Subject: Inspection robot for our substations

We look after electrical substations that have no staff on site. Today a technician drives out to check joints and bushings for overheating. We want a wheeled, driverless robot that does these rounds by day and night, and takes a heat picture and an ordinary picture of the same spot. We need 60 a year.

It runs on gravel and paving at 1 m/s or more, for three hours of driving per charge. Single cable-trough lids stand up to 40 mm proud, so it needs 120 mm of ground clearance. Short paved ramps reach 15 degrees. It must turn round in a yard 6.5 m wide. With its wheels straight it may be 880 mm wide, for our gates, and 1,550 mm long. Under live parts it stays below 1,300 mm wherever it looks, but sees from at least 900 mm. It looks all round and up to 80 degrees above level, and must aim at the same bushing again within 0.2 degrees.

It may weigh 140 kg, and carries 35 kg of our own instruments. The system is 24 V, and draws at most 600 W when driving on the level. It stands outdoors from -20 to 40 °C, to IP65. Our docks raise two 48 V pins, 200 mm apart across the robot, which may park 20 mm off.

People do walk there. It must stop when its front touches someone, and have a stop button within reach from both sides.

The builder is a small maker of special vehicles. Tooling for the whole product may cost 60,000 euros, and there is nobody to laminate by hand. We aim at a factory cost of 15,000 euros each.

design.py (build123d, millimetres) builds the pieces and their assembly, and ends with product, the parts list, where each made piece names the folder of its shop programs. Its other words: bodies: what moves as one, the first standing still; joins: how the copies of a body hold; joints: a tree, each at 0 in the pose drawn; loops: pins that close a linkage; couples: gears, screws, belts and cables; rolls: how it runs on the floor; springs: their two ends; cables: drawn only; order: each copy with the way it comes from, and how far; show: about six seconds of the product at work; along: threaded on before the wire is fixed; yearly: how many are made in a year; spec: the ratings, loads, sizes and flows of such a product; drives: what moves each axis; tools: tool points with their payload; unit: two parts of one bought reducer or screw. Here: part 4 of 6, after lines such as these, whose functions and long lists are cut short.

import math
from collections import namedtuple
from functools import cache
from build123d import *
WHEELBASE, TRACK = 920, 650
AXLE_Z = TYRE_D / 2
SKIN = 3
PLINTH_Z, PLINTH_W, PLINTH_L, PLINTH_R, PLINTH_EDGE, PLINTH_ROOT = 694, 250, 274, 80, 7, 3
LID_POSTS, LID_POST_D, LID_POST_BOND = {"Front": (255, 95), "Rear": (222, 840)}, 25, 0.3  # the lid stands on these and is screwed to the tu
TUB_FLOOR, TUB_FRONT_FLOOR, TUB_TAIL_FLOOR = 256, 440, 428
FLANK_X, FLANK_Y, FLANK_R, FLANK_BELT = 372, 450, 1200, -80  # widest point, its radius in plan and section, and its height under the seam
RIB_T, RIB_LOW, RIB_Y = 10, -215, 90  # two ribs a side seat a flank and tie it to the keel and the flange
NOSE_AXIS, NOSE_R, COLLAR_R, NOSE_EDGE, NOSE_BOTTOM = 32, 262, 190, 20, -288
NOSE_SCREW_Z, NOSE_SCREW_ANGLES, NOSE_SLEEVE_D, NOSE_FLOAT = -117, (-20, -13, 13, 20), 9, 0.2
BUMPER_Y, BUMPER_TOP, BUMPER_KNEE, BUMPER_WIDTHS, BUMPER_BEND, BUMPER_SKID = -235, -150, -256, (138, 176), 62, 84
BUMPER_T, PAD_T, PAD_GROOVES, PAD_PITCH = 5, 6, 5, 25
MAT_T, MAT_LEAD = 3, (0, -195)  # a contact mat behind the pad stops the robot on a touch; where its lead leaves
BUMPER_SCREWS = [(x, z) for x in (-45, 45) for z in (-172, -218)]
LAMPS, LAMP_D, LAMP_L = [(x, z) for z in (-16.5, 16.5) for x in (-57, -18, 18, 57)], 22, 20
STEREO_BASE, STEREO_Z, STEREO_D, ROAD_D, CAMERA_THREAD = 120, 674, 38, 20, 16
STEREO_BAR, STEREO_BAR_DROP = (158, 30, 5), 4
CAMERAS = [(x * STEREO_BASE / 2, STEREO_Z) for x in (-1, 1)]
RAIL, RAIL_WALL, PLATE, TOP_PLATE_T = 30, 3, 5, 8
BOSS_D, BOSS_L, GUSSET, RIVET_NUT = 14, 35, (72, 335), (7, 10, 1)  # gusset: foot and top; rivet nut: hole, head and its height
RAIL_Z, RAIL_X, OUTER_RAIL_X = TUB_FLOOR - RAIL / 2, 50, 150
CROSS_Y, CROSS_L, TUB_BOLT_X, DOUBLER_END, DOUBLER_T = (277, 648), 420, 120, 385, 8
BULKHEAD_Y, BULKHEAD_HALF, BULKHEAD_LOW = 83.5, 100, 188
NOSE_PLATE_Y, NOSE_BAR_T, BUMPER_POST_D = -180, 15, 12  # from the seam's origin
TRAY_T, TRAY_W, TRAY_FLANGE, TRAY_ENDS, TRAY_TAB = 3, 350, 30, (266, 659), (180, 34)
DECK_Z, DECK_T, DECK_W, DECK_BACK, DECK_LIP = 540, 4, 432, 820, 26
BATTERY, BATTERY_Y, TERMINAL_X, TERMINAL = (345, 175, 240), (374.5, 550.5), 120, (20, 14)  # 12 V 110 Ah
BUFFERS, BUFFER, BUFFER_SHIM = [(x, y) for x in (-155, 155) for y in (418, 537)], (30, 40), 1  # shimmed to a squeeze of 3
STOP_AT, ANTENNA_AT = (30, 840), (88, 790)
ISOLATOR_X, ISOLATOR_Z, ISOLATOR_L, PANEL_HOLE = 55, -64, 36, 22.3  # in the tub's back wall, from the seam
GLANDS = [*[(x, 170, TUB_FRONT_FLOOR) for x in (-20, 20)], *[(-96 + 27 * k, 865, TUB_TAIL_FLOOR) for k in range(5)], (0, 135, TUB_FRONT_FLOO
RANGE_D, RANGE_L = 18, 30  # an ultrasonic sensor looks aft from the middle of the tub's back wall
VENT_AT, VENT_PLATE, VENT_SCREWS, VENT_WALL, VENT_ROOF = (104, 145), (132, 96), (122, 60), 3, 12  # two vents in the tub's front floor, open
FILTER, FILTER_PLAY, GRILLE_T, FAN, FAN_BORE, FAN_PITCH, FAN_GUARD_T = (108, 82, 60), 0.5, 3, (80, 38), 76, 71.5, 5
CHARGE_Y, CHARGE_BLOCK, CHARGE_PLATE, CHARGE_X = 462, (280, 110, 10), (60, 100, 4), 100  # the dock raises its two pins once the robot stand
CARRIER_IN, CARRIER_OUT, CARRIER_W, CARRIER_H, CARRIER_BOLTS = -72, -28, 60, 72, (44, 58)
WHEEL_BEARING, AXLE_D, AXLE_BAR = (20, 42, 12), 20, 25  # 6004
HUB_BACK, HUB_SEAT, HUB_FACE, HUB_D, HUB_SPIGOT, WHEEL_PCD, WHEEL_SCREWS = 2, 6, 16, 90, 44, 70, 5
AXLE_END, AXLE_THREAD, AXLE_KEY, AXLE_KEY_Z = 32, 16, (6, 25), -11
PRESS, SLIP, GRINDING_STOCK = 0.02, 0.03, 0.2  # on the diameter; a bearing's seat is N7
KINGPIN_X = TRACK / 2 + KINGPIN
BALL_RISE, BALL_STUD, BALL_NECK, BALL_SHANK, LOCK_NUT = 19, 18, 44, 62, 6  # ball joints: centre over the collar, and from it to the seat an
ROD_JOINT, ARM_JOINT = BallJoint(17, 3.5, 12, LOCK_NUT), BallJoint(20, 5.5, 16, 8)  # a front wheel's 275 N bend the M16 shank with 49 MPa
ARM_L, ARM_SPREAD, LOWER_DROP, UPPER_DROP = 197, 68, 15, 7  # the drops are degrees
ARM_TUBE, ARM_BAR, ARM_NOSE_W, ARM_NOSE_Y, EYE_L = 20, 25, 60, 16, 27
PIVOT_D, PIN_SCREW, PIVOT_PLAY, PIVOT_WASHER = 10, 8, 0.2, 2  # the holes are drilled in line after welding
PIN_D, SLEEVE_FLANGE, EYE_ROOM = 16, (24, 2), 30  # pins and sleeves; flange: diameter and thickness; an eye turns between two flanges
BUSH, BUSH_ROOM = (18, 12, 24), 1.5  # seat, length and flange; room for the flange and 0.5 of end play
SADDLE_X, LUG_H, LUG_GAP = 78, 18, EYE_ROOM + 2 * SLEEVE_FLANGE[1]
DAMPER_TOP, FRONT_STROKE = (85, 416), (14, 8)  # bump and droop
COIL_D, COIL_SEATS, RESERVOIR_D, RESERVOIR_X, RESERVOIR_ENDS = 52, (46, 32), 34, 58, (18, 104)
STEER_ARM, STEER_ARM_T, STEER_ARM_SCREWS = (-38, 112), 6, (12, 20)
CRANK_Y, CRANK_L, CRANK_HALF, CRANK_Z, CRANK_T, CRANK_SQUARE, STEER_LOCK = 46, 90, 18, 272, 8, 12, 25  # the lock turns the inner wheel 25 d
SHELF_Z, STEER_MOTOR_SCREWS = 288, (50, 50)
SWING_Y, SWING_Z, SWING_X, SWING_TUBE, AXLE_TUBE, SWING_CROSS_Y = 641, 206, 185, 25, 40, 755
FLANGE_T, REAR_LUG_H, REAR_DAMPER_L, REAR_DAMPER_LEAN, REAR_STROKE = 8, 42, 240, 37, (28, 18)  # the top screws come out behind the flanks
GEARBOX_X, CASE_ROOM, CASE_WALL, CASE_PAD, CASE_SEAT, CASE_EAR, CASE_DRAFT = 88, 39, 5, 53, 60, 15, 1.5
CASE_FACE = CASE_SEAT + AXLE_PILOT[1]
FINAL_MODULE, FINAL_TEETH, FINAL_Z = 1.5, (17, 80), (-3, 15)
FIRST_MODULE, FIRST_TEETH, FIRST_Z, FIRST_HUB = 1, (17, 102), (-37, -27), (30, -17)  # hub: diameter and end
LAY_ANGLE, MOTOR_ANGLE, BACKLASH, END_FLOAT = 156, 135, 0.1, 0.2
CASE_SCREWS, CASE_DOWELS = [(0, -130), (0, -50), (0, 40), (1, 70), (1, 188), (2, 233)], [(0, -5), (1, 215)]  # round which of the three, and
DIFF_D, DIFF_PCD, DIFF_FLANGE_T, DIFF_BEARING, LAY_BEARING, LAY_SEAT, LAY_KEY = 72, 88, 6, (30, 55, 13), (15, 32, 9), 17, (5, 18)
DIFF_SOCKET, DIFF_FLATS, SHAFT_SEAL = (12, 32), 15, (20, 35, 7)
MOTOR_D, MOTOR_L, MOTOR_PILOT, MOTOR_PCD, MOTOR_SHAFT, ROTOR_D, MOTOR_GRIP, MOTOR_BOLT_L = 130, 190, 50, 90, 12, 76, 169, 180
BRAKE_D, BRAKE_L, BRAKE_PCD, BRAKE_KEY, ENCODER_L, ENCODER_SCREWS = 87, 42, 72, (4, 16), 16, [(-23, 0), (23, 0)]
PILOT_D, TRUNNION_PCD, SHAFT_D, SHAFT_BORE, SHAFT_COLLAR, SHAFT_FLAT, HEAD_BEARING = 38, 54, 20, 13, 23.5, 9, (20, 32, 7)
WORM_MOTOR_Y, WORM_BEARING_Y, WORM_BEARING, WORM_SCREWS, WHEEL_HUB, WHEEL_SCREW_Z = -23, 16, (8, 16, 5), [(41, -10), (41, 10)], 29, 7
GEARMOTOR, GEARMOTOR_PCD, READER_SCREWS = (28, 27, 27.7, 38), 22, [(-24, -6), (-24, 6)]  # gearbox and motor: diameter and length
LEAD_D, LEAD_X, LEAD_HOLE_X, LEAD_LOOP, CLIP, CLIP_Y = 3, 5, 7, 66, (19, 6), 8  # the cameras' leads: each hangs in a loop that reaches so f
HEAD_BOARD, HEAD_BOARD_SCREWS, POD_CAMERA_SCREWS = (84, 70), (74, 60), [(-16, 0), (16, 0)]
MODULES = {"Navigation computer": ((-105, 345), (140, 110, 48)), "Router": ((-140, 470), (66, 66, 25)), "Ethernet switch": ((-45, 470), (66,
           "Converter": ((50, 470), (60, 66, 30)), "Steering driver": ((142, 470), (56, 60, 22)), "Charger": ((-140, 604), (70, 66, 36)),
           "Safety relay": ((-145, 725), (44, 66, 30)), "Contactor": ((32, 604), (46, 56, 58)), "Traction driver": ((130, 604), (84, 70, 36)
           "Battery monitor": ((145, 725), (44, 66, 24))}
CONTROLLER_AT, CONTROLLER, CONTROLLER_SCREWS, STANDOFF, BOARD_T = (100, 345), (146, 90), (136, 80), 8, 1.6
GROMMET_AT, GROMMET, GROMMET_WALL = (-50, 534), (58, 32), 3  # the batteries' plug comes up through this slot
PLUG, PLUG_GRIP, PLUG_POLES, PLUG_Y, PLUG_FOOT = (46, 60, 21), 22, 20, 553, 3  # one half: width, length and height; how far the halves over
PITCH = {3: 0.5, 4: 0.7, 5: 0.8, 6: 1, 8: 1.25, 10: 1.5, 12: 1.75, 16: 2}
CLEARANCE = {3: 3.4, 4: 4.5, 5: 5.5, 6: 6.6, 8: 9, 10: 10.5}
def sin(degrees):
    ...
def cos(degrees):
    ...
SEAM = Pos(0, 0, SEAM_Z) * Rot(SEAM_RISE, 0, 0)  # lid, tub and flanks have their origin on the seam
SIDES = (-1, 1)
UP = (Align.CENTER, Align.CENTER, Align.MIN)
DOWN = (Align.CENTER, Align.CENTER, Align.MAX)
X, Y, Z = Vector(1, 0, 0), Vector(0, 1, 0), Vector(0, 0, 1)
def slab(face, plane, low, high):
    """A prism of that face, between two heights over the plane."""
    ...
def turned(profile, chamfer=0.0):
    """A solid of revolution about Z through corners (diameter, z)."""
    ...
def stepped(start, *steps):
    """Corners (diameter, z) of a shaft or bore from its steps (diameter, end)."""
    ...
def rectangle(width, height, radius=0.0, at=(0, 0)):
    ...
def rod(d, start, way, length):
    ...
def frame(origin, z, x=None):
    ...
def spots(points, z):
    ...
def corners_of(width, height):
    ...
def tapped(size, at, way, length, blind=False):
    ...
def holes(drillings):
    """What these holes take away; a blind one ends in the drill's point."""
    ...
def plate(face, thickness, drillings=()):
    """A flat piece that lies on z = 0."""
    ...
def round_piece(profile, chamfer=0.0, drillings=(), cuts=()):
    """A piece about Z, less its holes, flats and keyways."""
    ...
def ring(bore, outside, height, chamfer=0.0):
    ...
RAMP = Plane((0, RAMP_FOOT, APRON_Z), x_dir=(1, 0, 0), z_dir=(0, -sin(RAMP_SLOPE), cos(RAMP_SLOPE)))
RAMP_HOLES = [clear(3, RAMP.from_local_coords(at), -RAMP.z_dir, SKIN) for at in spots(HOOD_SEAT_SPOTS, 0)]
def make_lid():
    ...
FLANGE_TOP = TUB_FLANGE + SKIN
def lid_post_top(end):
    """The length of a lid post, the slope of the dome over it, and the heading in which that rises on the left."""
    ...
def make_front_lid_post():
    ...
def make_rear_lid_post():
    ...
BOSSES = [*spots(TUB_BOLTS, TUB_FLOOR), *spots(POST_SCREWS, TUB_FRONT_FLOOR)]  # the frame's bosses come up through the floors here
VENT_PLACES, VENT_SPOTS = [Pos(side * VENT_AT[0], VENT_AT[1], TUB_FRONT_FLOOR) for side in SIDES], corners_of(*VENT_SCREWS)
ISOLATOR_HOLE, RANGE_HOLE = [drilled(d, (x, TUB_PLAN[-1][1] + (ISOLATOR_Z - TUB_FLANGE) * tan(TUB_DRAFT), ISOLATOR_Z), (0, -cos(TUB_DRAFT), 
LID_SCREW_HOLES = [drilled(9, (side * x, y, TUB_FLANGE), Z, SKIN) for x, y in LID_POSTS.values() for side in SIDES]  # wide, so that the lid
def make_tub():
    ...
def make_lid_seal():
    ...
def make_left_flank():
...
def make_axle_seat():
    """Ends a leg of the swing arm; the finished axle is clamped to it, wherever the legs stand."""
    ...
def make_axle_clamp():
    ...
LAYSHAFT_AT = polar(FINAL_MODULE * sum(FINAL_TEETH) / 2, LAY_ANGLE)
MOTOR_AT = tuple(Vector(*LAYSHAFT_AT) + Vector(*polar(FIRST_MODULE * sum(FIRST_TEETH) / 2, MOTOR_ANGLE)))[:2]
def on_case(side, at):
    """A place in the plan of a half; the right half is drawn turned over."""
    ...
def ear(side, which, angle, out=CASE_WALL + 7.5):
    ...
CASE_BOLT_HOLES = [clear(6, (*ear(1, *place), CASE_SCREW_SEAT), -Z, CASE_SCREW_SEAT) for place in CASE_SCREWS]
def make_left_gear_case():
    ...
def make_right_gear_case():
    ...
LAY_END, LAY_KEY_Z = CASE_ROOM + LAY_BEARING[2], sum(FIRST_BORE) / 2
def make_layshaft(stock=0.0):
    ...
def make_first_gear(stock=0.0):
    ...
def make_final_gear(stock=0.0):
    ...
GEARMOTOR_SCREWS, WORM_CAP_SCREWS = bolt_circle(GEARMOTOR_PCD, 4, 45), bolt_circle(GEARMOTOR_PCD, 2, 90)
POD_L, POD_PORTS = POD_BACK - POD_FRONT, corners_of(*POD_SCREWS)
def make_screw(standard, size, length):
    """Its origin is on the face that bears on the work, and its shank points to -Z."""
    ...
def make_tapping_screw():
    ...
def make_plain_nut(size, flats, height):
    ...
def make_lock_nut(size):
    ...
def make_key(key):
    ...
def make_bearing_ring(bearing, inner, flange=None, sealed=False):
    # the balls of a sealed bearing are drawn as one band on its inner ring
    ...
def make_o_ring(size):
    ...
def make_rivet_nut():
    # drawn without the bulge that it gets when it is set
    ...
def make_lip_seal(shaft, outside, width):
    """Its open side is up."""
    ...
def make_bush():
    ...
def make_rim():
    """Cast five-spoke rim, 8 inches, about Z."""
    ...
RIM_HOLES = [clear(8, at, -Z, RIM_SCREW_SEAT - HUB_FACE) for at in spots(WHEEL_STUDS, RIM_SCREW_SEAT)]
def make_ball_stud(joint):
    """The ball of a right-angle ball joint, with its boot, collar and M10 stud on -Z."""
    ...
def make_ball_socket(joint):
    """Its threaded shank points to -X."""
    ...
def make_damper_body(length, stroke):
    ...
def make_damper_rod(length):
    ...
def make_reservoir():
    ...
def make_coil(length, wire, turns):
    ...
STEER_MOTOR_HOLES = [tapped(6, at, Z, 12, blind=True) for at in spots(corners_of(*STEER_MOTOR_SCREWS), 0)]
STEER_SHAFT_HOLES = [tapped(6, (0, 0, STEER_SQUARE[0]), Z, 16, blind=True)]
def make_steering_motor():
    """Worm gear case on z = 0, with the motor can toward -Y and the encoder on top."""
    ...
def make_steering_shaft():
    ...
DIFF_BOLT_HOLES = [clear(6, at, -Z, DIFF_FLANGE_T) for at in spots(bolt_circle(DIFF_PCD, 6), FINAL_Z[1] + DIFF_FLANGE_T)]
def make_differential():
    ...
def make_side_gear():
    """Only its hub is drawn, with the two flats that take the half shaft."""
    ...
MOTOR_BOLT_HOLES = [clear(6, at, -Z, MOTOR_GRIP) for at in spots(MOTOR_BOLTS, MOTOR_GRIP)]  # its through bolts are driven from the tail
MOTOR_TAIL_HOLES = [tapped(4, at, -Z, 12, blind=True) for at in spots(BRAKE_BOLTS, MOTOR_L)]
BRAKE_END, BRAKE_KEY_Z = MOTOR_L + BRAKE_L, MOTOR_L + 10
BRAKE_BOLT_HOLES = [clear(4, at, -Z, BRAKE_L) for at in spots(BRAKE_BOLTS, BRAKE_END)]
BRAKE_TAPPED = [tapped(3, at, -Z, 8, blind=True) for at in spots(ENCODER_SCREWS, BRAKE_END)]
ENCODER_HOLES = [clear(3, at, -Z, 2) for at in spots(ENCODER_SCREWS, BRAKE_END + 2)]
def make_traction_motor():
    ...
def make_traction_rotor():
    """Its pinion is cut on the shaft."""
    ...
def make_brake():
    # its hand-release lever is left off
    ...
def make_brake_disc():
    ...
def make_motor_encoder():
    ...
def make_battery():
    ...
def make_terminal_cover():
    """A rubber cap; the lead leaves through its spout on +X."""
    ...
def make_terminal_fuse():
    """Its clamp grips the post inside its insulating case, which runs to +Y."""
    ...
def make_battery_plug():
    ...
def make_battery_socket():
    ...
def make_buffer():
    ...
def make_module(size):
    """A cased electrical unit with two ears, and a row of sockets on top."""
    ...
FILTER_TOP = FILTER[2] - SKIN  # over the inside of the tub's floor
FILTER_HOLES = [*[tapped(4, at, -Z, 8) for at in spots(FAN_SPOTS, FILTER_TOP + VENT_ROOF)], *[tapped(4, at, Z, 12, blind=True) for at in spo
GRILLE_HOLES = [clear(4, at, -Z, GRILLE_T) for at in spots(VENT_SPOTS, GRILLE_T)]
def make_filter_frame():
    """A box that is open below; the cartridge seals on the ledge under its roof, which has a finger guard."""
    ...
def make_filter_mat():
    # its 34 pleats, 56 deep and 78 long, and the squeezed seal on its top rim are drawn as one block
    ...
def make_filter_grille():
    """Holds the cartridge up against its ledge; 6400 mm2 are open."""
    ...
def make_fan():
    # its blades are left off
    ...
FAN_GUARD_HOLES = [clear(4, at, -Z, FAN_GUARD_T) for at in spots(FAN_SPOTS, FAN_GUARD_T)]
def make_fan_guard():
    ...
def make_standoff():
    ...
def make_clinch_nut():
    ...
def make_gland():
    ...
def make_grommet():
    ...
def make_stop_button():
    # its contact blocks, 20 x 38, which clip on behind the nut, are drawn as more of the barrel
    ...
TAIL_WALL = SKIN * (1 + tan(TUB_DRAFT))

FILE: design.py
def make_isolator():
    """Its barrel passes through the wall, whose outside is z = 0, and ends in the key."""
    body = round_piece([(0, -SKIN - ISOLATOR_L), *stepped(-SKIN - ISOLATOR_L, (44, -TAIL_WALL), (22, 10), (14, 14)), (0, 14)], 0.5)
    return body + slab(rectangle(6, 20, 2), Plane.XY, 14, 32)


def make_range_sensor():
    """Its head lies on the outside of the wall, which is z = 0."""
    return round_piece([(0, -RANGE_L), *stepped(-RANGE_L, (RANGE_D, 0), (RANGE_D + 6, 3)), (0, 3)], 0.5)


def make_antenna():
    return round_piece([(0, -14), (12, -14), (12, 0), (44, 0), (42, 14, 6), (0, 14)])


LENSES = [(-STEREO_BASE / 2, STEREO_D), (STEREO_BASE / 2, STEREO_D), (0, ROAD_D)]


def make_stereo_camera():
    """One bar carries the stereo pair and the road camera; it stands on z = 0, and its two threaded barrels clock it in the face."""
    with BuildPart() as camera:
        with BuildSketch():
            add(rectangle(*STEREO_BAR[:2], 4, (0, -STEREO_BAR_DROP)))
        extrude(amount=STEREO_BAR[2])
        add([Pos(x, 0) * turned([(0, 0), (d, 0), (d, 8), (d - 4, 12), (0.6 * d, 12), (0.55 * d, 8), (0, 8)]) for x, d in LENSES])
        add([rod(CAMERA_THREAD, (x, 0, 0), -Z, 30) for x, _ in CAMERAS])
    return camera.part


def make_camera_lens(diameter):
    return round_piece([(0, 8), (0.54 * diameter, 8), (0.54 * diameter, 9.5), (0.3 * diameter, 11), (0, 11.5)])


def make_lamp_lens():
    return round_piece([(0, 4), (9, 4), (9, 0), (LAMP_D, 0), (LAMP_D, LAMP_L), (LAMP_D - 5, LAMP_L), (6, LAMP_L - 5), (0, LAMP_L - 5)])


GEARMOTOR_TAPPED = [tapped(3, at, -Z, 5) for at in spots(GEARMOTOR_SCREWS, 0)]
GEARMOTOR_END = -GEARMOTOR[1] - GEARMOTOR[3]


def make_gearmotor_gearbox():
    diameter, length = GEARMOTOR[:2]
    with BuildPart() as box:
        Cylinder(diameter / 2, length, align=DOWN)
        chamfer(box.edges(), 0.4)
        with BuildSketch(Plane.XY.offset(-6), Plane.XY.offset(2 - length)):
            Circle(diameter / 2)
            Circle(diameter / 2 - 0.4, mode=Mode.SUBTRACT)
        extrude(amount=0.5, mode=Mode.SUBTRACT)
        Cylinder((WORM_BEARING[1] - SLIP) / 2, 2, align=UP)
        add(holes(GEARMOTOR_TAPPED), mode=Mode.SUBTRACT)
        Cylinder(3.1, 10, mode=Mode.SUBTRACT)
    return box.part


def make_gearmotor_can():
    diameter, length = GEARMOTOR[2:]
    with BuildPart() as motor:
        with Locations((0, 0, GEARMOTOR_END)):
            Cylinder(diameter / 2, length, align=UP)
            fillet(motor.edges().group_by(Axis.Z)[0], diameter * 0.03)
            Cylinder(diameter * 0.16, 2, align=DOWN)
        with Locations((0, 0, GEARMOTOR_END + length * 0.45)):
            Cylinder(diameter / 2 + 0.08, length * 0.6)
        with Locations([(side * diameter * 0.33, 0, GEARMOTOR_END - 2.5) for side in SIDES]):  # terminals
            Box(0.5, diameter * 0.09, 7)
    return motor.part


def make_gearmotor_shaft():
    with BuildPart() as shaft:
        with Locations((0, 0, -5)):
            Cylinder(3, 21, align=UP)
        chamfer(shaft.edges().group_by(Axis.Z)[-1], 0.4)
        with Locations((5.5, 0, 10)):
            Box(6, 6, 12, mode=Mode.SUBTRACT)
    return shaft.part


READER_HOLES = [tapped(3, at, Z, 7) for at in spots(corners_of(0, 2 * READER_SCREWS[1][1])[:2], 0)]


def make_encoder_reader():
    return plate(rectangle(2 * (-READER_SCREWS[0][0] - WHEEL_HUB / 2 - 3.5), 20, 1), 7, READER_HOLES)


def make_cable_clip():
    size, height = CLIP
    with BuildPart() as clip:
        extrude(rectangle(size, size, 2), amount=1.5)
        Box(size - 2, 6, height, align=UP)
        add([rod(LEAD_D, (side * LEAD_X, -size / 2, height / 2 + 0.5), Y, size) for side in SIDES], mode=Mode.SUBTRACT)
    return clip.part


def make_slip_ring():
    return round_piece([(0, -2), *stepped(-2, (22, 0), (SHAFT_BORE - 0.1, 22)), (0, 22)])


POD_CAMERA_TAPPED = [tapped(3, at, Z, 8, blind=True) for at in spots(POD_CAMERA_SCREWS, 0)]


def make_pod_camera(body, lens):
    """It stands on the pod's back plate, and its lens reaches to the window."""
    with BuildPart() as camera:
        with BuildSketch():
            RectangleRounded(*body[:2], 3)
        extrude(amount=body[2])
        add(turned([(0, body[2]), *stepped(body[2], (lens - 10, POD_L - 30), (lens, POD_L)), (lens - 6, POD_L), (lens - 16, POD_L - 4), (0, POD_L - 2)]))
        add(holes(POD_CAMERA_TAPPED), mode=Mode.SUBTRACT)
    return camera.part


# ================================================================ Every piece: what it is, and on which body and where its copies sit
PIECES, MAKERS, PLACES = {}, {}, {}


def on(body, *places):
    return [(body, at) for at in places]


def each(parents, *places):
    """These places on every one of the parents."""
    return [(body, parent * at) for body, parent in parents for at in places]


def fixed(*places):
    return on("frame", *places)


def seats(drillings):
    """Where the screws of these holes bear."""
    return [frame(h.at, -h.way) for h in drillings]


def exits(drillings, beyond=0.0):
    """Where the nuts of these holes bear."""
    return [frame(h.at + h.way * (h.depth + beyond), h.way) for h in drillings]


def numbers(vector):
    return [round(v, 4) + 0.0 for v in Vector(vector)]


def thread(size, start, end, male=False, pitch=None):
    return {"male": male, "d": size, "pitch": pitch or PITCH[size], "from": numbers(start), "to": numbers(end)}


def threads(drillings):
    return [thread(h.d, h.at, h.at + h.way * h.thread) for h in drillings if h.thread]


def listed(name, make, places, entry):
    PIECES[name], MAKERS[name], PLACES[name] = entry, make, places


def made(name, make, material, finish, places, **more):
    listed(name, make, places, {"folder": name.lower().replace(" ", "_"), "material": material, "finish": finish, **more})


def bought(name, make, what, places, material=None, finish=None, grams=None, **more):
    listed(name, make, places, {"bought": what, **{k: v for k, v in (("material", material), ("finish", finish), ("grams", grams)) if v}, **more})


def screws(name, standard, size, length, places):
    bought(name, lambda: make_screw(standard, size, length), f"{standard} M{size}x{length}", places)


def sealing_screws(name, standard, size, length, places):
    # the O-ring under the head is drawn as part of it
    head = {"ISO7380": "button", "ISO10642": "countersunk"}[standard]
    bought(name, lambda: make_screw(standard, size, length), f"sealing screw M{size} x {length}, {head} head with O-ring, stainless", places, "stainless steel 304", "steel",
           round(0.0062 * size**2 * (length + size), 1), threads=[thread(size, (0, 0, -length), (0, 0, -0.62 * size * (head == "countersunk")), male=True)])


def lock_nuts(name, size, places):
    bought(name, lambda: make_lock_nut(size), f"ISO10511 M{size}", places)


def washers(name, what, sizes, places, grams=None):
    bought(name, lambda: ring(*sizes), what, places, *(("stainless steel 304", "steel", grams) if grams else ()))


def o_rings(name, size, places):
    bought(name, lambda: make_o_ring(size), "ORING {:g}x{:g}".format(*size), places)


def bearings(name, number, sizes, places, inner_bodies, flange=None, sealed=False, **more):
    bought(f"{name} outer ring", lambda: make_bearing_ring(sizes, False, flange, sealed), number, places, **more)
    bought(f"{name} inner ring", lambda: make_bearing_ring(sizes, True, flange, sealed), number, [(body, at) for body, (_, at) in zip(inner_bodies, places)], **more)


def twice(places):
    return [body for body, _ in places for _ in range(2)]


def way_of(place, way):
    return (place * Pos(way)).position - place.position


def point_of(place, point=(0, 0, 0)):
    return numbers((place * Pos(point)).position)


YELLOW, GREY, BLACK, SILVER, ARM_GREY = "#e8b91c plastic", "#55585c plastic", "black paint", "#d4d7da paint", "#85888c paint"
ALLOY, SHEET, PROFILE, STEEL, BAR = "aluminium 6061-T6", "aluminium 5052-H32", "aluminium 6063-T6", "mild steel S235", "steel C45"
STRONG_TUBE = "structural steel S355"
HOME, OVER = Location(), Rot(180, 0, 0)
HAND = {-1: "right", 1: "left"}

# ---- Frame
ACROSS = lambda y: Pos(0, y, 0) * FRONT_UP  # a plate across the robot, with its back on y
CHEEKS = ACROSS(LUG_GAP / 2 + PLATE), ACROSS(-LUG_GAP / 2)  # the two plates that take a damper's eye
made("Cross member", make_cross_member, ALLOY, "aluminium", fixed(*[Pos(-CROSS_L / 2, y, RAIL_Z) for y in CROSS_Y]))
made("Main rail", make_main_rail, ALLOY, "aluminium", fixed(*[frame((side * x, CROSS_Y[0] + RAIL / 2, RAIL_Z), Z, Y) for x in (RAIL_X, OUTER_RAIL_X) for side in SIDES]))
made("Front rail", make_front_rail, ALLOY, "aluminium", fixed(*[frame((side * RAIL_X, RAIL_FRONT, RAIL_Z), X, Y) for side in SIDES]))
made("Rail doubler", make_rail_doubler, ALLOY, "aluminium", fixed(*[frame((side * RAIL_X - DOUBLER_T / 2, 0, 0), X, Y) for side in SIDES]))
made("Bulkhead", make_bulkhead, ALLOY, "aluminium", fixed(ACROSS(BULKHEAD_Y + PLATE), ACROSS(-BULKHEAD_Y)))
made("Steering shelf", make_steering_shelf, ALLOY, "aluminium", fixed(Pos(0, 0, SHELF_Z)))
made("Top plate", make_top_plate, ALLOY, "aluminium", fixed(Pos(0, 0, TOWER_TOP)))
made("Damper bridge", make_damper_bridge, ALLOY, "aluminium", fixed(*CHEEKS))
made("Nose plate", make_nose_plate, ALLOY, "aluminium", fixed(SEAM * ACROSS(NOSE_PLATE_Y)))
made("Nose bar", make_nose_bar, ALLOY, "aluminium", fixed(SEAM * Pos(0, 0, NOSE_SCREW_Z - NOSE_BAR_T / 2)))
made("Bumper post", make_bumper_post, ALLOY, "aluminium", fixed(*[SEAM * frame((x, NOSE_PLATE_Y - PLATE, z), -Y) for x, z in BUMPER_SCREWS]))
made("Frame boss", make_frame_boss, ALLOY, "aluminium", fixed(*[Pos(at) * Pos(0, 0, SKIN - BOSS_L) for at in BOSSES]))
made("Nose gusset", make_nose_gusset, ALLOY, "aluminium", fixed(*[frame((side * RAIL_X - PLATE / 2, 0, 0), X, Y) for side in SIDES]))
made("Tower plate", make_tower_plate, ALLOY, "aluminium", fixed(*[frame((side * SWING_X + x, 0, 0), X, Y) for side in SIDES for x in (-LUG_GAP / 2 - PLATE, LUG_GAP / 2)]))
bought("Rivet nut", make_rivet_nut, "blind rivet nut M5, flat head, sheet 0.5-3, steel", fixed(*[Pos(x, CHARGE_Y + y, TUB_FLOOR - RAIL) * OVER for x, y in CHARGE_SCREWS]), "zinc steel", "zinc steel", 2,
       threads=[thread(5, (0, 0, -6.5), (0, 0, -12))])
CHARGER = fixed(Pos(0, CHARGE_Y, TUB_FLOOR - RAIL - RIVET_NUT[2] - CHARGE_BLOCK[2]))
CONTACTS = each(CHARGER, *[Pos(side * CHARGE_X, 0, -CHARGE_PLATE[2]) for side in SIDES])
made("Charge block", make_charge_block, "acetal (POM)", "black plastic", CHARGER)
made("Charge plate", make_charge_plate, "copper", "nickel", CONTACTS)
washers("Charge block washer", "large washer M5, 5.3 x 15 x 1.2, ISO 7093", (5.3, 15, 1.2), each(CHARGER, *seats(CHARGE_BLOCK_HOLES[:4])), 1.5)
screws("Charge block screw", "ISO4762", 5, 25, each(PLACES["Charge block washer"], Pos(0, 0, 1.2)))
screws("Charge plate screw", "ISO10642", 4, 25, each(CONTACTS, *seats(CHARGE_PLATE_HOLES)))
bought("Charge stud sleeve", lambda: ring(4.3, 8, CHARGE_BLOCK[2]), "brass round spacer M4 x 10, plain, outside 8", each(CONTACTS, *exits(CHARGE_PLATE_HOLES)), "brass C360", "brass", 3)  # carries the current
washers("Charge stud washer", "large washer M4, 4.3 x 12 x 1, ISO 7093", (4.3, 12, 1), each(CONTACTS, *exits(CHARGE_PLATE_HOLES, CHARGE_BLOCK[2])), 0.8)
lock_nuts("Charge plate nut", 4, each(PLACES["Charge stud washer"], Pos(0, 0, 1)))

# ---- Wheel ends: right and left, front and rear
WHEEL_AT = [frame((side * TRACK / 2, y, AXLE_Z), X * side, Y * side) for y in (0, WHEELBASE) for side in SIDES]
WHEELS = list(zip([f"{HAND[side]} {end} wheel" for end in ("front", "rear") for side in SIDES], WHEEL_AT))
CARRIERS = list(zip(["right knuckle", "left knuckle", "swing arm", "swing arm"], WHEEL_AT))
made("Knuckle", make_knuckle, ALLOY, "black anodised aluminium", CARRIERS[:2])
made("Bearing housing", make_bearing_housing, ALLOY, "black anodised aluminium", each(CARRIERS[2:], Rot(0, 0, 90)))
bearings("Wheel bearing", "sealed ball bearing 6004-2RS, 20 x 42 x 12", WHEEL_BEARING, each(CARRIERS, Pos(0, 0, CARRIER_IN + WHEEL_BEARING[2]) * OVER, Pos(0, 0, CARRIER_OUT - WHEEL_BEARING[2])), twice(WHEELS),
         sealed=True, material="bearing steel 100Cr6", finish="steel", grams=34)
made("Bearing spacer", make_bearing_spacer, BAR, "blackened steel", each(WHEELS, Pos(0, 0, CARRIER_IN + WHEEL_BEARING[2])))
AXLE_THREADS = [thread(AXLE_THREAD, (0, 0, AXLE_END), (0, 0, AXLE_RELIEF[1]), male=True)]
made("Stub axle", make_stub_axle, BAR, "zinc steel", WHEELS[:2], threads=AXLE_THREADS)
made("Right half shaft", make_right_half_shaft, BAR, "zinc steel", WHEELS[2:3], threads=AXLE_THREADS)
made("Left half shaft", make_left_half_shaft, BAR, "zinc steel", WHEELS[3:], threads=AXLE_THREADS)
KEY_AT = lambda diameter, key, z: frame((diameter / 2 - (key[0] + 1) / 2, 0, z), X, Z)
bought("Hub key", lambda: make_key(AXLE_KEY), "parallel key DIN6885 A 6 x 6 x 25, steel C45", each(WHEELS, KEY_AT(AXLE_D, AXLE_KEY, AXLE_KEY_Z)), BAR, "steel", 6.7)
made("Hub", make_hub, "aluminium 7075-T6", "aluminium", WHEELS)  # the key presses with 175 MPa at peak torque
washers("Axle washer", "ISO7089 M16", (17, 30, 3), each(WHEELS, Pos(0, 0, HUB_SEAT)))
lock_nuts("Axle nut", AXLE_THREAD, each(WHEELS, Pos(0, 0, HUB_SEAT + 3)))
WHEEL = "wheel: 8 inch alloy rim with pneumatic tyre 145/75 R8"
bought("Rim", make_rim, WHEEL, WHEELS, "aluminium A356", "#b9bcc0 paint", 1250)
bought("Tyre", make_tyre, WHEEL, WHEELS, "rubber", "black rubber", 2300)
screws("Wheel screw", "ISO4762", 8, 25, each(WHEELS, *seats(RIM_HOLES)))

# ---- Wishbones: the lower pair, then the upper; the swing arm has the same eyes and bushes, but lugs of its own
ARMS = [(f"{HAND[side]} {level} arm", arm[side]) for level, arm in (("lower", LOWER_ARM), ("upper", UPPER_ARM)) for side in SIDES]
EYE_Y = BULKHEAD_Y - BUSH_ROOM - EYE_L
EYES = each(ARMS, *[frame((0, way * EYE_Y, 0), Y * way, X) for way in SIDES]) + on("swing arm", *[frame((side * (SWING_X + EYE_ROOM / 2 - BUSH_ROOM - EYE_L), SWING_Y, SWING_Z), X * side, Y) for side in SIDES])
made("Pivot eye", make_pivot_eye, STEEL, ARM_GREY, EYES)
bought("Pivot bush", make_bush, "flanged plain bush 16 x 18 x 12, flange 24, plastic", each(EYES, Pos(0, 0, EYE_L)), "acetal (POM)", "dark grey plastic", 1.3)
made("Wishbone leg", make_arm_leg, STEEL, ARM_GREY, each(ARMS, *[turn * Pos(ARM_BAR / 2, ARM_SPREAD, 0) * Rot(0, 0, -LEG_ANGLE) for turn in (OVER, HOME)]))
made("Wishbone nose", make_arm_nose, STEEL, ARM_GREY, each(ARMS, frame((ARM_NOSE_X + ARM_BAR / 2, -ARM_NOSE_W / 2, 0), Y, X)))
made("Saddle", make_saddle, STEEL, ARM_GREY, each(ARMS[:2], Pos(SADDLE_X, 0, ARM_TUBE / 2) * Rot(0, 0, -90)))
LUG_FEET = each(ARMS[:2], Pos(SADDLE_X, 0, ARM_TUBE / 2 + PLATE)) + on("swing arm", *[frame((side * SWING_X, WHEELBASE, AXLE_Z + AXLE_TUBE / 2), Z, Y) for side in SIDES])
made("Front lug", make_front_lug, STEEL, ARM_GREY, each(LUG_FEET[:2], *CHEEKS))
made("Rear lug", make_rear_lug, STEEL, ARM_GREY, each(LUG_FEET[2:], *CHEEKS))
made("Wishbone pin", make_wishbone_pin, "stainless steel 304", "steel", fixed(*[frame(at.position - Y * BULKHEAD_Y, Y) for _, at in ARMS]))
washers("Wishbone washer", "ISO7089 M8", (8.4, 16, 1.6), fixed(*[frame(at.position + way * (BULKHEAD_Y + PLATE), way) for way in (-Y, Y) for _, at in ARMS]))
screws("Wishbone bolt", "ISO4762", PIN_SCREW, 25, each(PLACES["Wishbone washer"], Pos(0, 0, 1.6)))

# ---- Steering
STEER_ARMS = [(body, frame((side * KINGPIN_X, 0, CARRIER_TOP + STEER_ARM_T * (side < 0)), Z * side, X * side)) for side, (body, _) in zip(SIDES, CARRIERS)]
ON_KNUCKLE = lambda x, y, z, turn=HOME: [(body, Pos(side * (KINGPIN_X + x), y, z) * turn) for side, (body, _) in zip(SIDES, CARRIERS)]
made("Steering arm", make_steering_arm, STEEL, "zinc steel", STEER_ARMS)
screws("Steering arm screw", "ISO4762", 6, 16, [ON_KNUCKLE(*at, CARRIER_TOP + STEER_ARM_T)[k] for k in range(2) for at in STEER_ARM_BOLTS])
TIE_RODS = [(f"{HAND[side]} tie rod", frame(inner, (outer - inner).cross(Z).cross(outer - inner), outer - inner)) for side in SIDES for inner, outer in [tie_rod_ends(side)]]


def ball_joints(name, joint, what, grams, sockets, studs):
    unit, face = f"{what} with boot, M{joint.shank} shank, M10 stud", joint.nut - BALL_NECK
    bought(f"{name} socket", lambda: make_ball_socket(joint), unit, sockets, "alloy steel 42CrMo4", "zinc steel", grams[0], threads=[thread(joint.shank, (-BALL_SHANK, 0, 0), (face + 10, 0, 0), male=True)])
    bought(f"{name} stud", lambda: make_ball_stud(joint), unit, studs, "alloy steel 42CrMo4", "blackened steel", grams[1], threads=[thread(10, (0, 0, -BALL_RISE - BALL_STUD), (0, 0, -BALL_RISE), male=True)])
    bought(f"{name} joint lock nut", lambda: make_plain_nut(joint.shank, 1.5 * joint.shank, joint.nut), f"ISO4035 M{joint.shank}", each(sockets, frame((face, 0, 0), -X, Y)))


ball_joints("Wishbone ball", ARM_JOINT, "load-bearing suspension ball joint, pull-out 12 kN,", (125, 52), each(ARMS[:2], Pos(ARM_L, 0, 0) * OVER) + each(ARMS[2:], Pos(ARM_L, 0, 0)),
            ON_KNUCKLE(0, 0, LOWER_BALL_Z, OVER) + ON_KNUCKLE(0, 0, UPPER_BALL_Z))
ball_joints("Ball", ROD_JOINT, "right-angle ball joint", (85, 45), each(TIE_RODS, Rot(0, 0, 180), Pos(TIE_ROD_SPAN, 0, 0)),
            [stud for side, outer in zip(SIDES, ON_KNUCKLE(*STEER_ARM, UPPER_BALL_Z)) for stud in (("crank", Pos(tie_rod_ends(side)[0])), outer)])
lock_nuts("Tie rod nut", 10, ON_KNUCKLE(*STEER_ARM, CARRIER_TOP, OVER))
made("Tie rod", make_tie_rod, STEEL, "zinc steel", each(TIE_RODS, frame((BALL_NECK, 0, 0), X, Y)))
STEER_MOTOR, STEER_MOTOR_AT = "worm gear motor 24 V 60 W, 8 rpm, 25 N m, self-locking, with absolute encoder, IP65", Pos(0, CRANK_Y, SHELF_Z + PLATE)
bought("Steering motor", make_steering_motor, STEER_MOTOR, fixed(STEER_MOTOR_AT), "aluminium A380", "dark grey paint", 1250, threads=threads(STEER_MOTOR_HOLES))
bought("Steering shaft", make_steering_shaft, STEER_MOTOR, on("crank", STEER_MOTOR_AT), BAR, "steel", 110, threads=threads(STEER_SHAFT_HOLES))
screws("Steering motor screw", "ISO4762", 6, 16, each(PLACES["Steering shelf"], *seats(SHELF_HOLES)))
made("Steering crank", make_steering_crank, STEEL, "zinc steel", on("crank", Pos(0, CRANK_Y, CRANK_Z)))

bought("Crank jam nut", lambda: make_plain_nut(10, 16, 5), "ISO4035 M10", each(PLACES["Steering crank"], *exits(CRANK_HOLES)))
washers("Crank washer", "large washer M6, 6.4 x 18 x 1.6, ISO 7093", (6.4, 18, 1.6), on("crank", Pos(0, CRANK_Y, CRANK_Z) * OVER), 2.8)
screws("Crank screw", "ISO4762", 6, 16, on("crank", Pos(0, CRANK_Y, CRANK_Z - 1.6) * OVER))


# ---- Dampers
def damper_frame(top, foot, outward):
    along = (foot - top).normalized()
    return frame(top, along, outward - along * outward.dot(along))


FEET = each(LUG_FEET[:2], Pos(0, 0, LUG_H)) + each(LUG_FEET[2:], Pos(0, 0, REAR_LUG_H))
TOPS = [Vector(side * DAMPER_TOP[0], 0, DAMPER_TOP[1]) for side in SIDES] + [Vector(side * SWING_X, *REAR_TOP) for side in SIDES]
DAMPERS = [(f"{HAND[side]} {end} damper", damper_frame(top, foot.position, X * side if end == "front" else Z)) for (end, side), top, (_, foot) in zip([(e, s) for e in ("front", "rear") for s in SIDES], TOPS, FEET)]
FRONT_DAMPER_L = (FEET[0][1].position - TOPS[0]).length


def coil_overs(end, dampers, length, stroke, wire, turns, rate, load, grams):
    """load is what the spring carries as the robot stands unladen; it is still pressed at full droop."""
    free = length - sum(COIL_SEATS) + load / rate
    unit = f"coil-over shock absorber {length + stroke[1]:.0f} mm, stroke {sum(stroke)}, spring {rate} N/mm, {free:.0f} free, with bump stop and reservoir"
    bought(f"{end} damper", lambda: make_damper_body(length, stroke), unit, dampers, ALLOY, "black anodised aluminium", 260)
    bought(f"{end} damper reservoir", make_reservoir, unit, each(dampers, Pos(RESERVOIR_X, 0, 0)), ALLOY, "#1497d4 paint", 90)
    bought(f"{end} damper rod", lambda: make_damper_rod(length), unit, [(f"{body} rod", at) for body, at in dampers], BAR, "chrome", 170)
    bought(f"{end} damper spring", lambda: make_coil(length, wire, turns), unit, dampers, "spring steel", "#14305c paint", grams)


coil_overs("Front", DAMPERS[:2], FRONT_DAMPER_L, FRONT_STROKE, 7, 7, 38, 550, 300)
coil_overs("Rear", DAMPERS[2:], REAR_DAMPER_L, REAR_STROKE, 5, 7, 8.5, 200, 160)
PIN_WAYS = [Y, Y, -X, X]  # the side that each pin's head is on
PIN_AT = [*zip(["frame"] * 4, TOPS, PIN_WAYS), *[(body, at.position, way) for (body, at), way in zip(FEET, PIN_WAYS)], *[("frame", Vector(side * SWING_X, SWING_Y, SWING_Z), X * side) for side in SIDES]]
PINS = [(body, frame(at - way * (LUG_GAP / 2 + PLATE), way)) for body, at, way in PIN_AT]
SLEEVE_PAIR = Pos(0, 0, PLATE), Pos(0, 0, PLATE + LUG_GAP) * OVER
made("Swing arm sleeve", make_swing_sleeve, "stainless steel 304", "steel", each(PINS[8:], *SLEEVE_PAIR))
made("Damper sleeve", make_swing_sleeve, "stainless steel 304", "steel", each(PINS[:8], *SLEEVE_PAIR), folder="swing_arm_sleeve")
washers("Pivot washer", "ISO7089 M10", (10.5, 20, PIVOT_WASHER), each(PINS, Pos(0, 0, LUG_GAP + 2 * PLATE), OVER))
screws("Pivot screw", "ISO4762", PIVOT_D, 65, each(PLACES["Pivot washer"][::2], Pos(0, 0, PIVOT_WASHER)))  # 12 kN clamp each fork on its sleeves, and hold 4.8 kN across
lock_nuts("Pivot nut", PIVOT_D, each(PLACES["Pivot washer"][1::2], Pos(0, 0, PIVOT_WASHER)))

# ---- Swing arm and gearbox
TUBE_X = {side: GEARBOX_X + side * (CASE_SEAT + FLANGE_T) for side in SIDES}
made("Swing arm leg", make_swing_leg, STRONG_TUBE, ARM_GREY, on("swing arm", *[frame((side * SWING_X, SWING_Y + ARM_BAR / 2, SWING_Z), Z, Y) for side in SIDES]))
made("Swing arm cross tube", make_swing_cross_tube, STRONG_TUBE, ARM_GREY, on("swing arm", Pos(-SWING_CROSS.length / 2, SWING_CROSS_Y, SWING_Z)))
made("Right axle tube", make_right_axle_tube, STEEL, ARM_GREY, on("swing arm", frame((TUBE_X[-1], WHEELBASE, AXLE_Z), Z, -X)))
made("Left axle tube", make_left_axle_tube, STEEL, ARM_GREY, on("swing arm", frame((TUBE_X[1], WHEELBASE, AXLE_Z), Z, X)))
AXLE_GRIPS = lambda way: on("swing arm", *[frame((side * SWING_X, WHEELBASE + way * AXLE_TUBE / 2, AXLE_Z), Y * way, X) for side in SIDES])
made("Axle seat", make_axle_seat, STRONG_TUBE, ARM_GREY, AXLE_GRIPS(-1))
made("Axle clamp", make_axle_clamp, STRONG_TUBE, "zinc steel", AXLE_GRIPS(1))
screws("Axle clamp screw", "ISO4762", 10, 60, each(PLACES["Axle clamp"], *seats(AXLE_CLAMP_HOLES)))
made("Axle flange", make_axle_flange, STEEL, ARM_GREY, on("swing arm", *[frame((GEARBOX_X + side * CASE_SEAT, WHEELBASE, AXLE_Z), X * side, Y) for side in SIDES]))
made("Housing flange", make_housing_flange, STEEL, ARM_GREY, on("swing arm", *[frame((side * HOUSING_X, WHEELBASE, AXLE_Z), -X * side, Y) for side in SIDES]))
screws("Gearbox flange screw", "ISO4762", 6, 20, each(PLACES["Axle flange"], *seats(FLANGE_HOLES)))
screws("Housing flange screw", "ISO4762", 6, 50, each(PLACES["Bearing housing"], *seats(HOUSING_HOLES)))
GEARBOX = frame((GEARBOX_X, WHEELBASE, AXLE_Z), X, Y)
HALVES = on("swing arm", GEARBOX * Rot(0, 180, 0), GEARBOX)
made("Right gear case", make_right_gear_case, "aluminium A356", "aluminium", HALVES[:1])
made("Left gear case", make_left_gear_case, "aluminium A356", "aluminium", HALVES[1:])
screws("Gear case screw", "ISO4762", 6, 25, each(HALVES[1:], *seats(CASE_BOLT_HOLES)))
bought("Gear case dowel", lambda: round_piece([(0, 0), (6, 0), (6, 20), (0, 20)], 0.6), "ISO2338 6x20", each(HALVES[1:], *[Pos(*ear(1, *place), -12) for place in CASE_DOWELS]))
bearings("Differential bearing", "ball bearing 6006, 30 x 55 x 13", DIFF_BEARING, each(HALVES, Pos(0, 0, CASE_ROOM)), ["differential"] * 2, material="bearing steel 100Cr6", finish="steel", grams=58)
bearings("Layshaft bearing", "BEARING 6002", LAY_BEARING, [(body, at * Pos(*on_case(side, LAYSHAFT_AT), CASE_ROOM)) for side, (body, at) in zip(SIDES, HALVES)], ["layshaft"] * 2)
LIP_SEAL = "rotary shaft seal {} x {} x {}, type A, nbr"
bought("Half shaft seal", lambda: make_lip_seal(*SHAFT_SEAL), LIP_SEAL.format(*SHAFT_SEAL), each(HALVES, Pos(0, 0, CASE_FACE) * OVER), "rubber NBR", "black rubber", 8)
DIFFERENTIAL = "bevel gear differential gearbox, 200 N m, for two 20 mm half shafts"
bought("Differential", make_differential, DIFFERENTIAL, on("differential", GEARBOX), "ductile iron", "steel", 1150)
bought("Side gear", make_side_gear, DIFFERENTIAL, [(body, at) for (body, _), (_, at) in zip(WHEELS[2:], HALVES)], "case-hardening steel 16MnCr5", "steel", 52)
made("Final gear", make_final_gear, BAR, "steel", on("differential", GEARBOX))
screws("Final gear screw", "ISO4762", 6, 20, each(PLACES["Differential"], *seats(DIFF_BOLT_HOLES)))


def meshed(turn, teeth, line):
    """How far a pinion is turned to mesh with a wheel that is turned so far, and from which it lies along that line."""
    return line + 180 - (180 - (line - turn) * teeth[1]) / teeth[0]


LAY_TURN = meshed(0, FINAL_TEETH, LAY_ANGLE)
LAYSHAFT = on("layshaft", GEARBOX * Pos(*LAYSHAFT_AT) * Rot(0, 0, LAY_TURN))
made("Layshaft", make_layshaft, BAR, "steel", LAYSHAFT)
made("First gear", make_first_gear, BAR, "steel", LAYSHAFT)
bought("Layshaft key", lambda: make_key(LAY_KEY), "parallel key DIN6885 A 5 x 5 x 18, steel C45", each(LAYSHAFT, KEY_AT(LAY_SEAT, LAY_KEY, LAY_KEY_Z)), BAR, "steel", 3.3)
MOTOR = on("swing arm", GEARBOX * Pos(*MOTOR_AT, -CASE_PAD) * OVER)
ROTOR = on("traction rotor", GEARBOX * Pos(*MOTOR_AT, -CASE_PAD) * Rot(0, 0, meshed(LAY_TURN, FIRST_TEETH, MOTOR_ANGLE)) * OVER)
TRACTION, BRAKE = "brushed DC motor 24 V 500 W, 1500 rpm, 3.2 N m, 17-tooth pinion, tail shaft, IP65", "enclosed spring-applied holding brake 8 N m, 12 V 25 W, with face seals and hand release, IP66"
bought("Traction motor", make_traction_motor, TRACTION, MOTOR, STEEL, BLACK, 5000, threads=threads(MOTOR_TAIL_HOLES))
bought("Traction rotor", make_traction_rotor, TRACTION, ROTOR, BAR, "steel", 3200)
bought("Traction motor screw", lambda: make_screw("ISO4762", 6, MOTOR_BOLT_L), f"motor through bolt M6 x {MOTOR_BOLT_L}, socket head, 8.8, sold with the motor", each(MOTOR, *seats(MOTOR_BOLT_HOLES)), BAR, "zinc steel", 42,
       threads=[thread(6, (0, 0, -MOTOR_BOLT_L), (0, 0, 24 - MOTOR_BOLT_L), male=True)])
bought("Brake", make_brake, BRAKE, MOTOR, STEEL, "zinc steel", 850, threads=threads(BRAKE_TAPPED))
bought("Brake disc", make_brake_disc, BRAKE, ROTOR, STEEL, "steel", 70)
bought("Brake key", lambda: make_key(BRAKE_KEY), "parallel key DIN6885 A 4 x 4 x 16, steel C45", each(ROTOR, KEY_AT(MOTOR_SHAFT, BRAKE_KEY, BRAKE_KEY_Z)), BAR, "steel", 1.9)
screws("Brake screw", "ISO4762", 4, 50, each(MOTOR, *seats(BRAKE_BOLT_HOLES)))
bought("Motor encoder", make_motor_encoder, "magnetic incremental encoder 5 V, 1024 pulses, end of shaft, potted, with face seal, IP67", MOTOR, "PA6-GF30", "black plastic", 35)
screws("Encoder screw", "ISO4762", 3, 8, each(MOTOR, *seats(ENCODER_HOLES)))

# ---- Body
for side in SIDES:
    made(f"{HAND[side].title()} flank", {-1: make_right_flank, 1: make_left_flank}[side], "ASA", GREY, fixed(SEAM))
    made(f"{HAND[side].title()} panel", {-1: make_right_panel, 1: make_left_panel}[side], "ASA", YELLOW, fixed(SEAM))
made("Flank rib", make_flank_rib, "ABS", GREY, fixed(*[SEAM * frame((0, FLANK_Y + way * RIB_Y + side * RIB_T / 2, 0), -Y * side, X * side) for side in SIDES for way in SIDES]))
made("Tub", make_tub, "ASA", GREY, fixed(SEAM))
bought("Lid seal", make_lid_seal, "edge sealing profile, sponge rubber EPDM, 3.1 m, bonded to a ring", fixed(SEAM), "rubber EPDM", "black rubber", 230)
bought("Boss seal", lambda: ring(BOSS_D, BOSS_D + 1, SKIN), "polyurethane sealant, one small bead", fixed(*[Pos(at) for at in BOSSES]), "rubber", "black rubber", 0.1)
made("Lid", make_lid, "ASA", YELLOW, fixed(SEAM))
for end, make in zip(LID_POSTS, (make_front_lid_post, make_rear_lid_post)):
    (x, y), heading = LID_POSTS[end], lid_post_top(end)[2]
    made(f"{end} lid post", make, ALLOY, "aluminium", fixed(*[SEAM * frame((side * x, y, FLANGE_TOP), Z, (side * cos(heading), sin(heading), 0)) for side in SIDES]))
washers("Lid washer", "sealing washer M6, 6.4 x 19 x 2, stainless with bonded EPDM", (6.4, 19, 2), each(fixed(SEAM), *seats(LID_SCREW_HOLES)), 2.5)
screws("Lid screw", "ISO4762", 6, 16, each(PLACES["Lid washer"], Pos(0, 0, 2)))
VENTS = fixed(*VENT_PLACES)
bought("Filter frame", make_filter_frame, "enclosure vent housing for a filter cartridge and an 80 mm fan, IP65", each(VENTS, Pos(0, 0, SKIN)), "ABS", "black plastic", 125, threads=threads(FILTER_HOLES))
bought("Filter mat", make_filter_mat, "filter cartridge 108 x 82 x 60, 0.3 m2 of pleated water-tight PTFE membrane, with rim seal", VENTS, "foam", "white plastic", 70)
bought("Filter grille", make_filter_grille, "grille for an enclosure vent, 132 x 96", each(VENTS, OVER), "ABS", "black plastic", 20)
screws("Filter screw", "ISO4762", 4, 16, each(PLACES["Filter grille"], *seats(GRILLE_HOLES)))
bought("Fan", make_fan, "axial fan 80 x 80 x 38, 12 V 14 W, 134 m3/h, 300 Pa, with thermostat", each(PLACES["Filter frame"][1:], Pos(0, 0, FILTER_TOP + VENT_ROOF)), "PBT-GF30", "black plastic", 160)
bought("Fan guard", make_fan_guard, "finger guard 80 x 80 x 5", each(PLACES["Fan"], Pos(0, 0, FAN[1])), "ABS", "black plastic", 16)
screws("Fan screw", "ISO4762", 4, 50, each(PLACES["Fan guard"], *seats(FAN_GUARD_HOLES)))
made("Hood seat", make_hood_seat, "ABS", GREY, fixed(Location(RAMP)))
bought("Hood seat screw", make_tapping_screw, "TAPPING 2.9x9.5", fixed(*exits(RAMP_HOLES)))
made("Hood", make_hood, "ASA", YELLOW, fixed(HOME))
made("Hood liner", make_liner, "ASA", YELLOW, fixed(HOME))
bought("Foot seal", make_foot_seal, "polyurethane sealant, one bead", fixed(HOME), "rubber", YELLOW, 8)
made("Nose", make_nose, "ASA", GREY, fixed(SEAM))
bought("Nose sleeve", lambda: ring(CLEARANCE[6], NOSE_SLEEVE_D, SKIN + NOSE_FLOAT), "spacer sleeve for M6, 9 x 3.2, aluminium", each(fixed(SEAM), *[at * Pos(0, 0, -SKIN) for at in seats(NOSE_HOLES[:4])]), ALLOY, "aluminium", 0.3)
NOSE_SEATS = each(PLACES["Nose sleeve"], Pos(0, 0, SKIN + NOSE_FLOAT))
washers("Nose outer washer", "large washer M6, 6.4 x 18 x 1.6, ISO 7093", (6.4, 18, 1.6), NOSE_SEATS[::3], 2.8)
washers("Nose inner washer", "ISO7089 M6", (6.4, 12, 1.6), NOSE_SEATS[1:3])
screws("Nose screw", "ISO7380", 6, 16, each(NOSE_SEATS, Pos(0, 0, 1.6)))  # it clamps the sleeve, so that the plastic doesn't creep
bought("Light tape", make_light_tape, "LED tape 12 V 3 W, white, potted, self-adhesive", fixed(SEAM * Pos(0, NOSE_AXIS, 0)), "PVC", "white plastic", 20)
made("Light strip", make_light_strip, "acrylic", "#e4edf2 plastic", fixed(SEAM * Pos(0, NOSE_AXIS, 0)))
made("Bumper plate", make_bumper_plate, SHEET, BLACK, fixed(SEAM))
screws("Bumper screw", "ISO10642", 5, 16, each(fixed(SEAM), *seats(BUMPER_HOLES)))
bought("Contact mat", make_contact_mat, "four-wire safety contact mat, 3 thick, cut to outline, 25 N to trip, IP67", fixed(SEAM * ACROSS(BUMPER_Y - BUMPER_T)), "PVC", "black rubber", 60)
made("Bumper pad", make_bumper_pad, "rubber EPDM", "black rubber", each(PLACES["Contact mat"], Pos(0, 0, MAT_T)))
bought("Gland", make_gland, "GLAND M16", fixed(*[Pos(at) * OVER for at in GLANDS]))
bought("Gland nut", lambda: make_plain_nut(16, 22, 5), "lock nut for cable gland M16 x 1.5", fixed(*[Pos(at) * Pos(0, 0, SKIN) for at in GLANDS]), "PA6", "black plastic", 2, threads=[thread(16, (0, 0, 0), (0, 0, 5), pitch=1.5)])
# glands, stop button, isolator, range sensor, antenna and navigation cameras come with their own panel seals, which are drawn as part of them
STOP, ANTENNA = fixed(Pos(*STOP_AT, PLINTH_Z)), fixed(Pos(*ANTENNA_AT, PLINTH_Z))
bought("Stop button", make_stop_button, "emergency stop button 22 mm, 40 mm head, twist release, 2 NC, IP66", STOP, "PA6", "red plastic", 60, threads=[thread(22, (0, 0, -14), (0, 0, 0), True, 1.5)])
ISOLATOR = SEAM * frame(ISOLATOR_HOLE.at, -ISOLATOR_HOLE.way, X)
bought("Isolator", make_isolator, "battery isolator switch 100 A, panel mount M22, with key, IP67", fixed(ISOLATOR), "PA6", "black plastic", 130, threads=[thread(22, (0, 0, 10), (0, 0, -SKIN), True, 1.5)])
bought("Panel nut", lambda: make_plain_nut(22, 27, 6), "panel nut M22 x 1.5", each(STOP, Pos(0, 0, -SKIN) * OVER) + fixed(ISOLATOR), "PA6", "black plastic", 3, threads=[thread(22, (0, 0, 0), (0, 0, 6), pitch=1.5)])
RANGE = SEAM * frame(RANGE_HOLE.at, -RANGE_HOLE.way, X)
bought("Range sensor", make_range_sensor, "ultrasonic range sensor M18, 2.5 m, beam 120 x 40 degrees, RS-485, 12 V 0.5 W, IP67", fixed(RANGE), "PBT-GF30", "black plastic", 25, threads=[thread(RANGE_D, (0, 0, -RANGE_L), (0, 0, 0), True, 1)])
bought("Range sensor nut", lambda: make_plain_nut(RANGE_D, 24, 4), "panel nut M18 x 1", fixed(RANGE * Pos(0, 0, -TAIL_WALL) * OVER), "PA6", "black plastic", 1, threads=[thread(RANGE_D, (0, 0, 0), (0, 0, 4), pitch=1)])
bought("Antenna", make_antenna, "puck antenna for 4G, Wi-Fi and satellite positioning, M12 stud, IP67", ANTENNA, "ABS", "black plastic", 70, threads=[thread(12, (0, 0, -14), (0, 0, 0), male=True)])
bought("Antenna nut", lambda: make_plain_nut(12, 18, LOCK_NUT), "ISO4035 M12", each(ANTENNA, Pos(0, 0, -SKIN) * OVER))

# ---- Batteries, deck and mast
made("Battery tray", make_battery_tray, SHEET, "aluminium", fixed(HOME))
made("Tray end", make_tray_end, SHEET, "aluminium", fixed(*[Pos(0, 0, (TRAY_Z + DECK_Z) / 2) * ACROSS(y) for y in (TRAY_ENDS[0], TRAY_ENDS[1] + TRAY_T)]))

made("Mast bracket", make_mast_bracket, SHEET, "aluminium", fixed(HOME))
screws("Tray screw", "ISO4762", 6, 16, fixed(*seats(TRAY_HOLES[:4])))
bought("Clinch nut", make_clinch_nut, "CLINCH M5", fixed(*exits(TRAY_HOLES[4:] + MAST_BRACKET_HOLES)))
bought("Battery", make_battery, "lithium iron phosphate battery 12 V 110 Ah, with protection circuit, thermistor and self-heating", fixed(*[Pos(0, y, BATTERY_Z) for y in BATTERY_Y]), "ABS", "dark grey plastic", 14000)
# the leads and their plug are bolted on and covered while the batteries lie open; the plug is mated last, and drawn first
POSTS = [[Pos(side * TERMINAL_X, y, BATTERY_Z + BATTERY[2]) for side in SIDES] for y in BATTERY_Y]
bought("Terminal fuse", make_terminal_fuse, "battery terminal fuse 125 A, 58 V, in an insulating case with post clamp", fixed(POSTS[1][0]), "PA6", "red plastic", 90)
bought("Terminal cover", make_terminal_cover, "rubber battery terminal cover for a 20 mm post", fixed(POSTS[0][0], POSTS[0][1] * Rot(0, 0, 90), POSTS[1][1] * Rot(0, 0, -90)), "rubber EPDM", "black rubber", 9)
made("Deck", make_deck, SHEET, "aluminium", fixed(HOME))
screws("Deck screw", "ISO4762", 5, 12, fixed(*seats(DECK_BOLT_HOLES)))
bought("Battery buffer", make_buffer, "rubber buffer 30 x 40, one stud M8", fixed(*[Pos(*at, DECK_Z - BUFFER_SHIM) for at in BUFFERS]), "rubber NR", "black rubber", 48, threads=[thread(8, (0, 0, 20), (0, 0, 0), male=True)])
washers("Buffer shim", "shim washer 8 x 14 x 1, DIN 988", (8.1, 14, BUFFER_SHIM), PLACES["Battery buffer"], 0.8)
lock_nuts("Buffer nut", 8, fixed(*[Pos(*at, DECK_TOP) for at in BUFFERS]))
bought("Grommet", make_grommet, "rubber grommet for a slot of 58 x 32, 4 mm panel", fixed(Pos(*GROMMET_AT, DECK_Z)), "rubber EPDM", "black rubber", 6)
PLUG_AT = Pos(GROMMET_AT[0], PLUG_Y, DECK_TOP)
bought("Battery socket", make_battery_socket, "two-pole battery connector 120 A, keyed, touch-safe, fixed half with retaining clip", fixed(PLUG_AT), "PC", "red plastic", 75)
bought("Battery plug", make_battery_plug, "two-pole battery connector 120 A, keyed, touch-safe, free half", fixed(PLUG_AT), "PC", "red plastic", 65)
UNITS = {"Navigation computer": ("fanless navigation computer with inertial unit, 12 V 35 W", 750), "Router": ("4G and Wi-Fi router 12 V 6 W", 130), "Ethernet switch": ("Ethernet switch, 5 ports, 12 V 3 W", 120),
         "Converter": ("DC-DC converter 24 V to 12 V, 180 W, fused outputs", 280), "Steering driver": ("DC motor driver 24 V 10 A", 90), "Charger": ("DC-DC battery charger 48 V to 29 V, 600 W", 380),
         "Safety relay": ("safety relay for a four-wire contact mat, two contacts of 6 A, 12 V 2 W", 150), "Contactor": ("contactor 100 A, coil 12 V 6 W", 250), "Traction driver": ("DC motor driver 24 V 60 A, 100 A peak", 320),
         "Battery monitor": ("battery monitor with 100 A shunt and voltage input", 120)}
for name, (at, size) in MODULES.items():
    bought(name, lambda size=size: make_module(size), UNITS[name][0], fixed(Pos(*at, DECK_TOP)), ALLOY, "black anodised aluminium", UNITS[name][1])
screws("Module screw", "ISO4762", 4, 6, fixed(*[Pos(*at, DECK_TOP + 2) for at in MODULE_SCREWS]))
bought("Standoff", make_standoff, "hexagon standoff M3 x 8, male-female, 5.5 across flats, brass", fixed(*[Pos(*at, DECK_TOP) for at in CONTROLLER_POSTS]), "brass C360", "brass", 1.7,
       threads=[thread(3, (0, 0, -6), (0, 0, 0), male=True), thread(3, (0, 0, STANDOFF), (0, 0, STANDOFF - 6))])
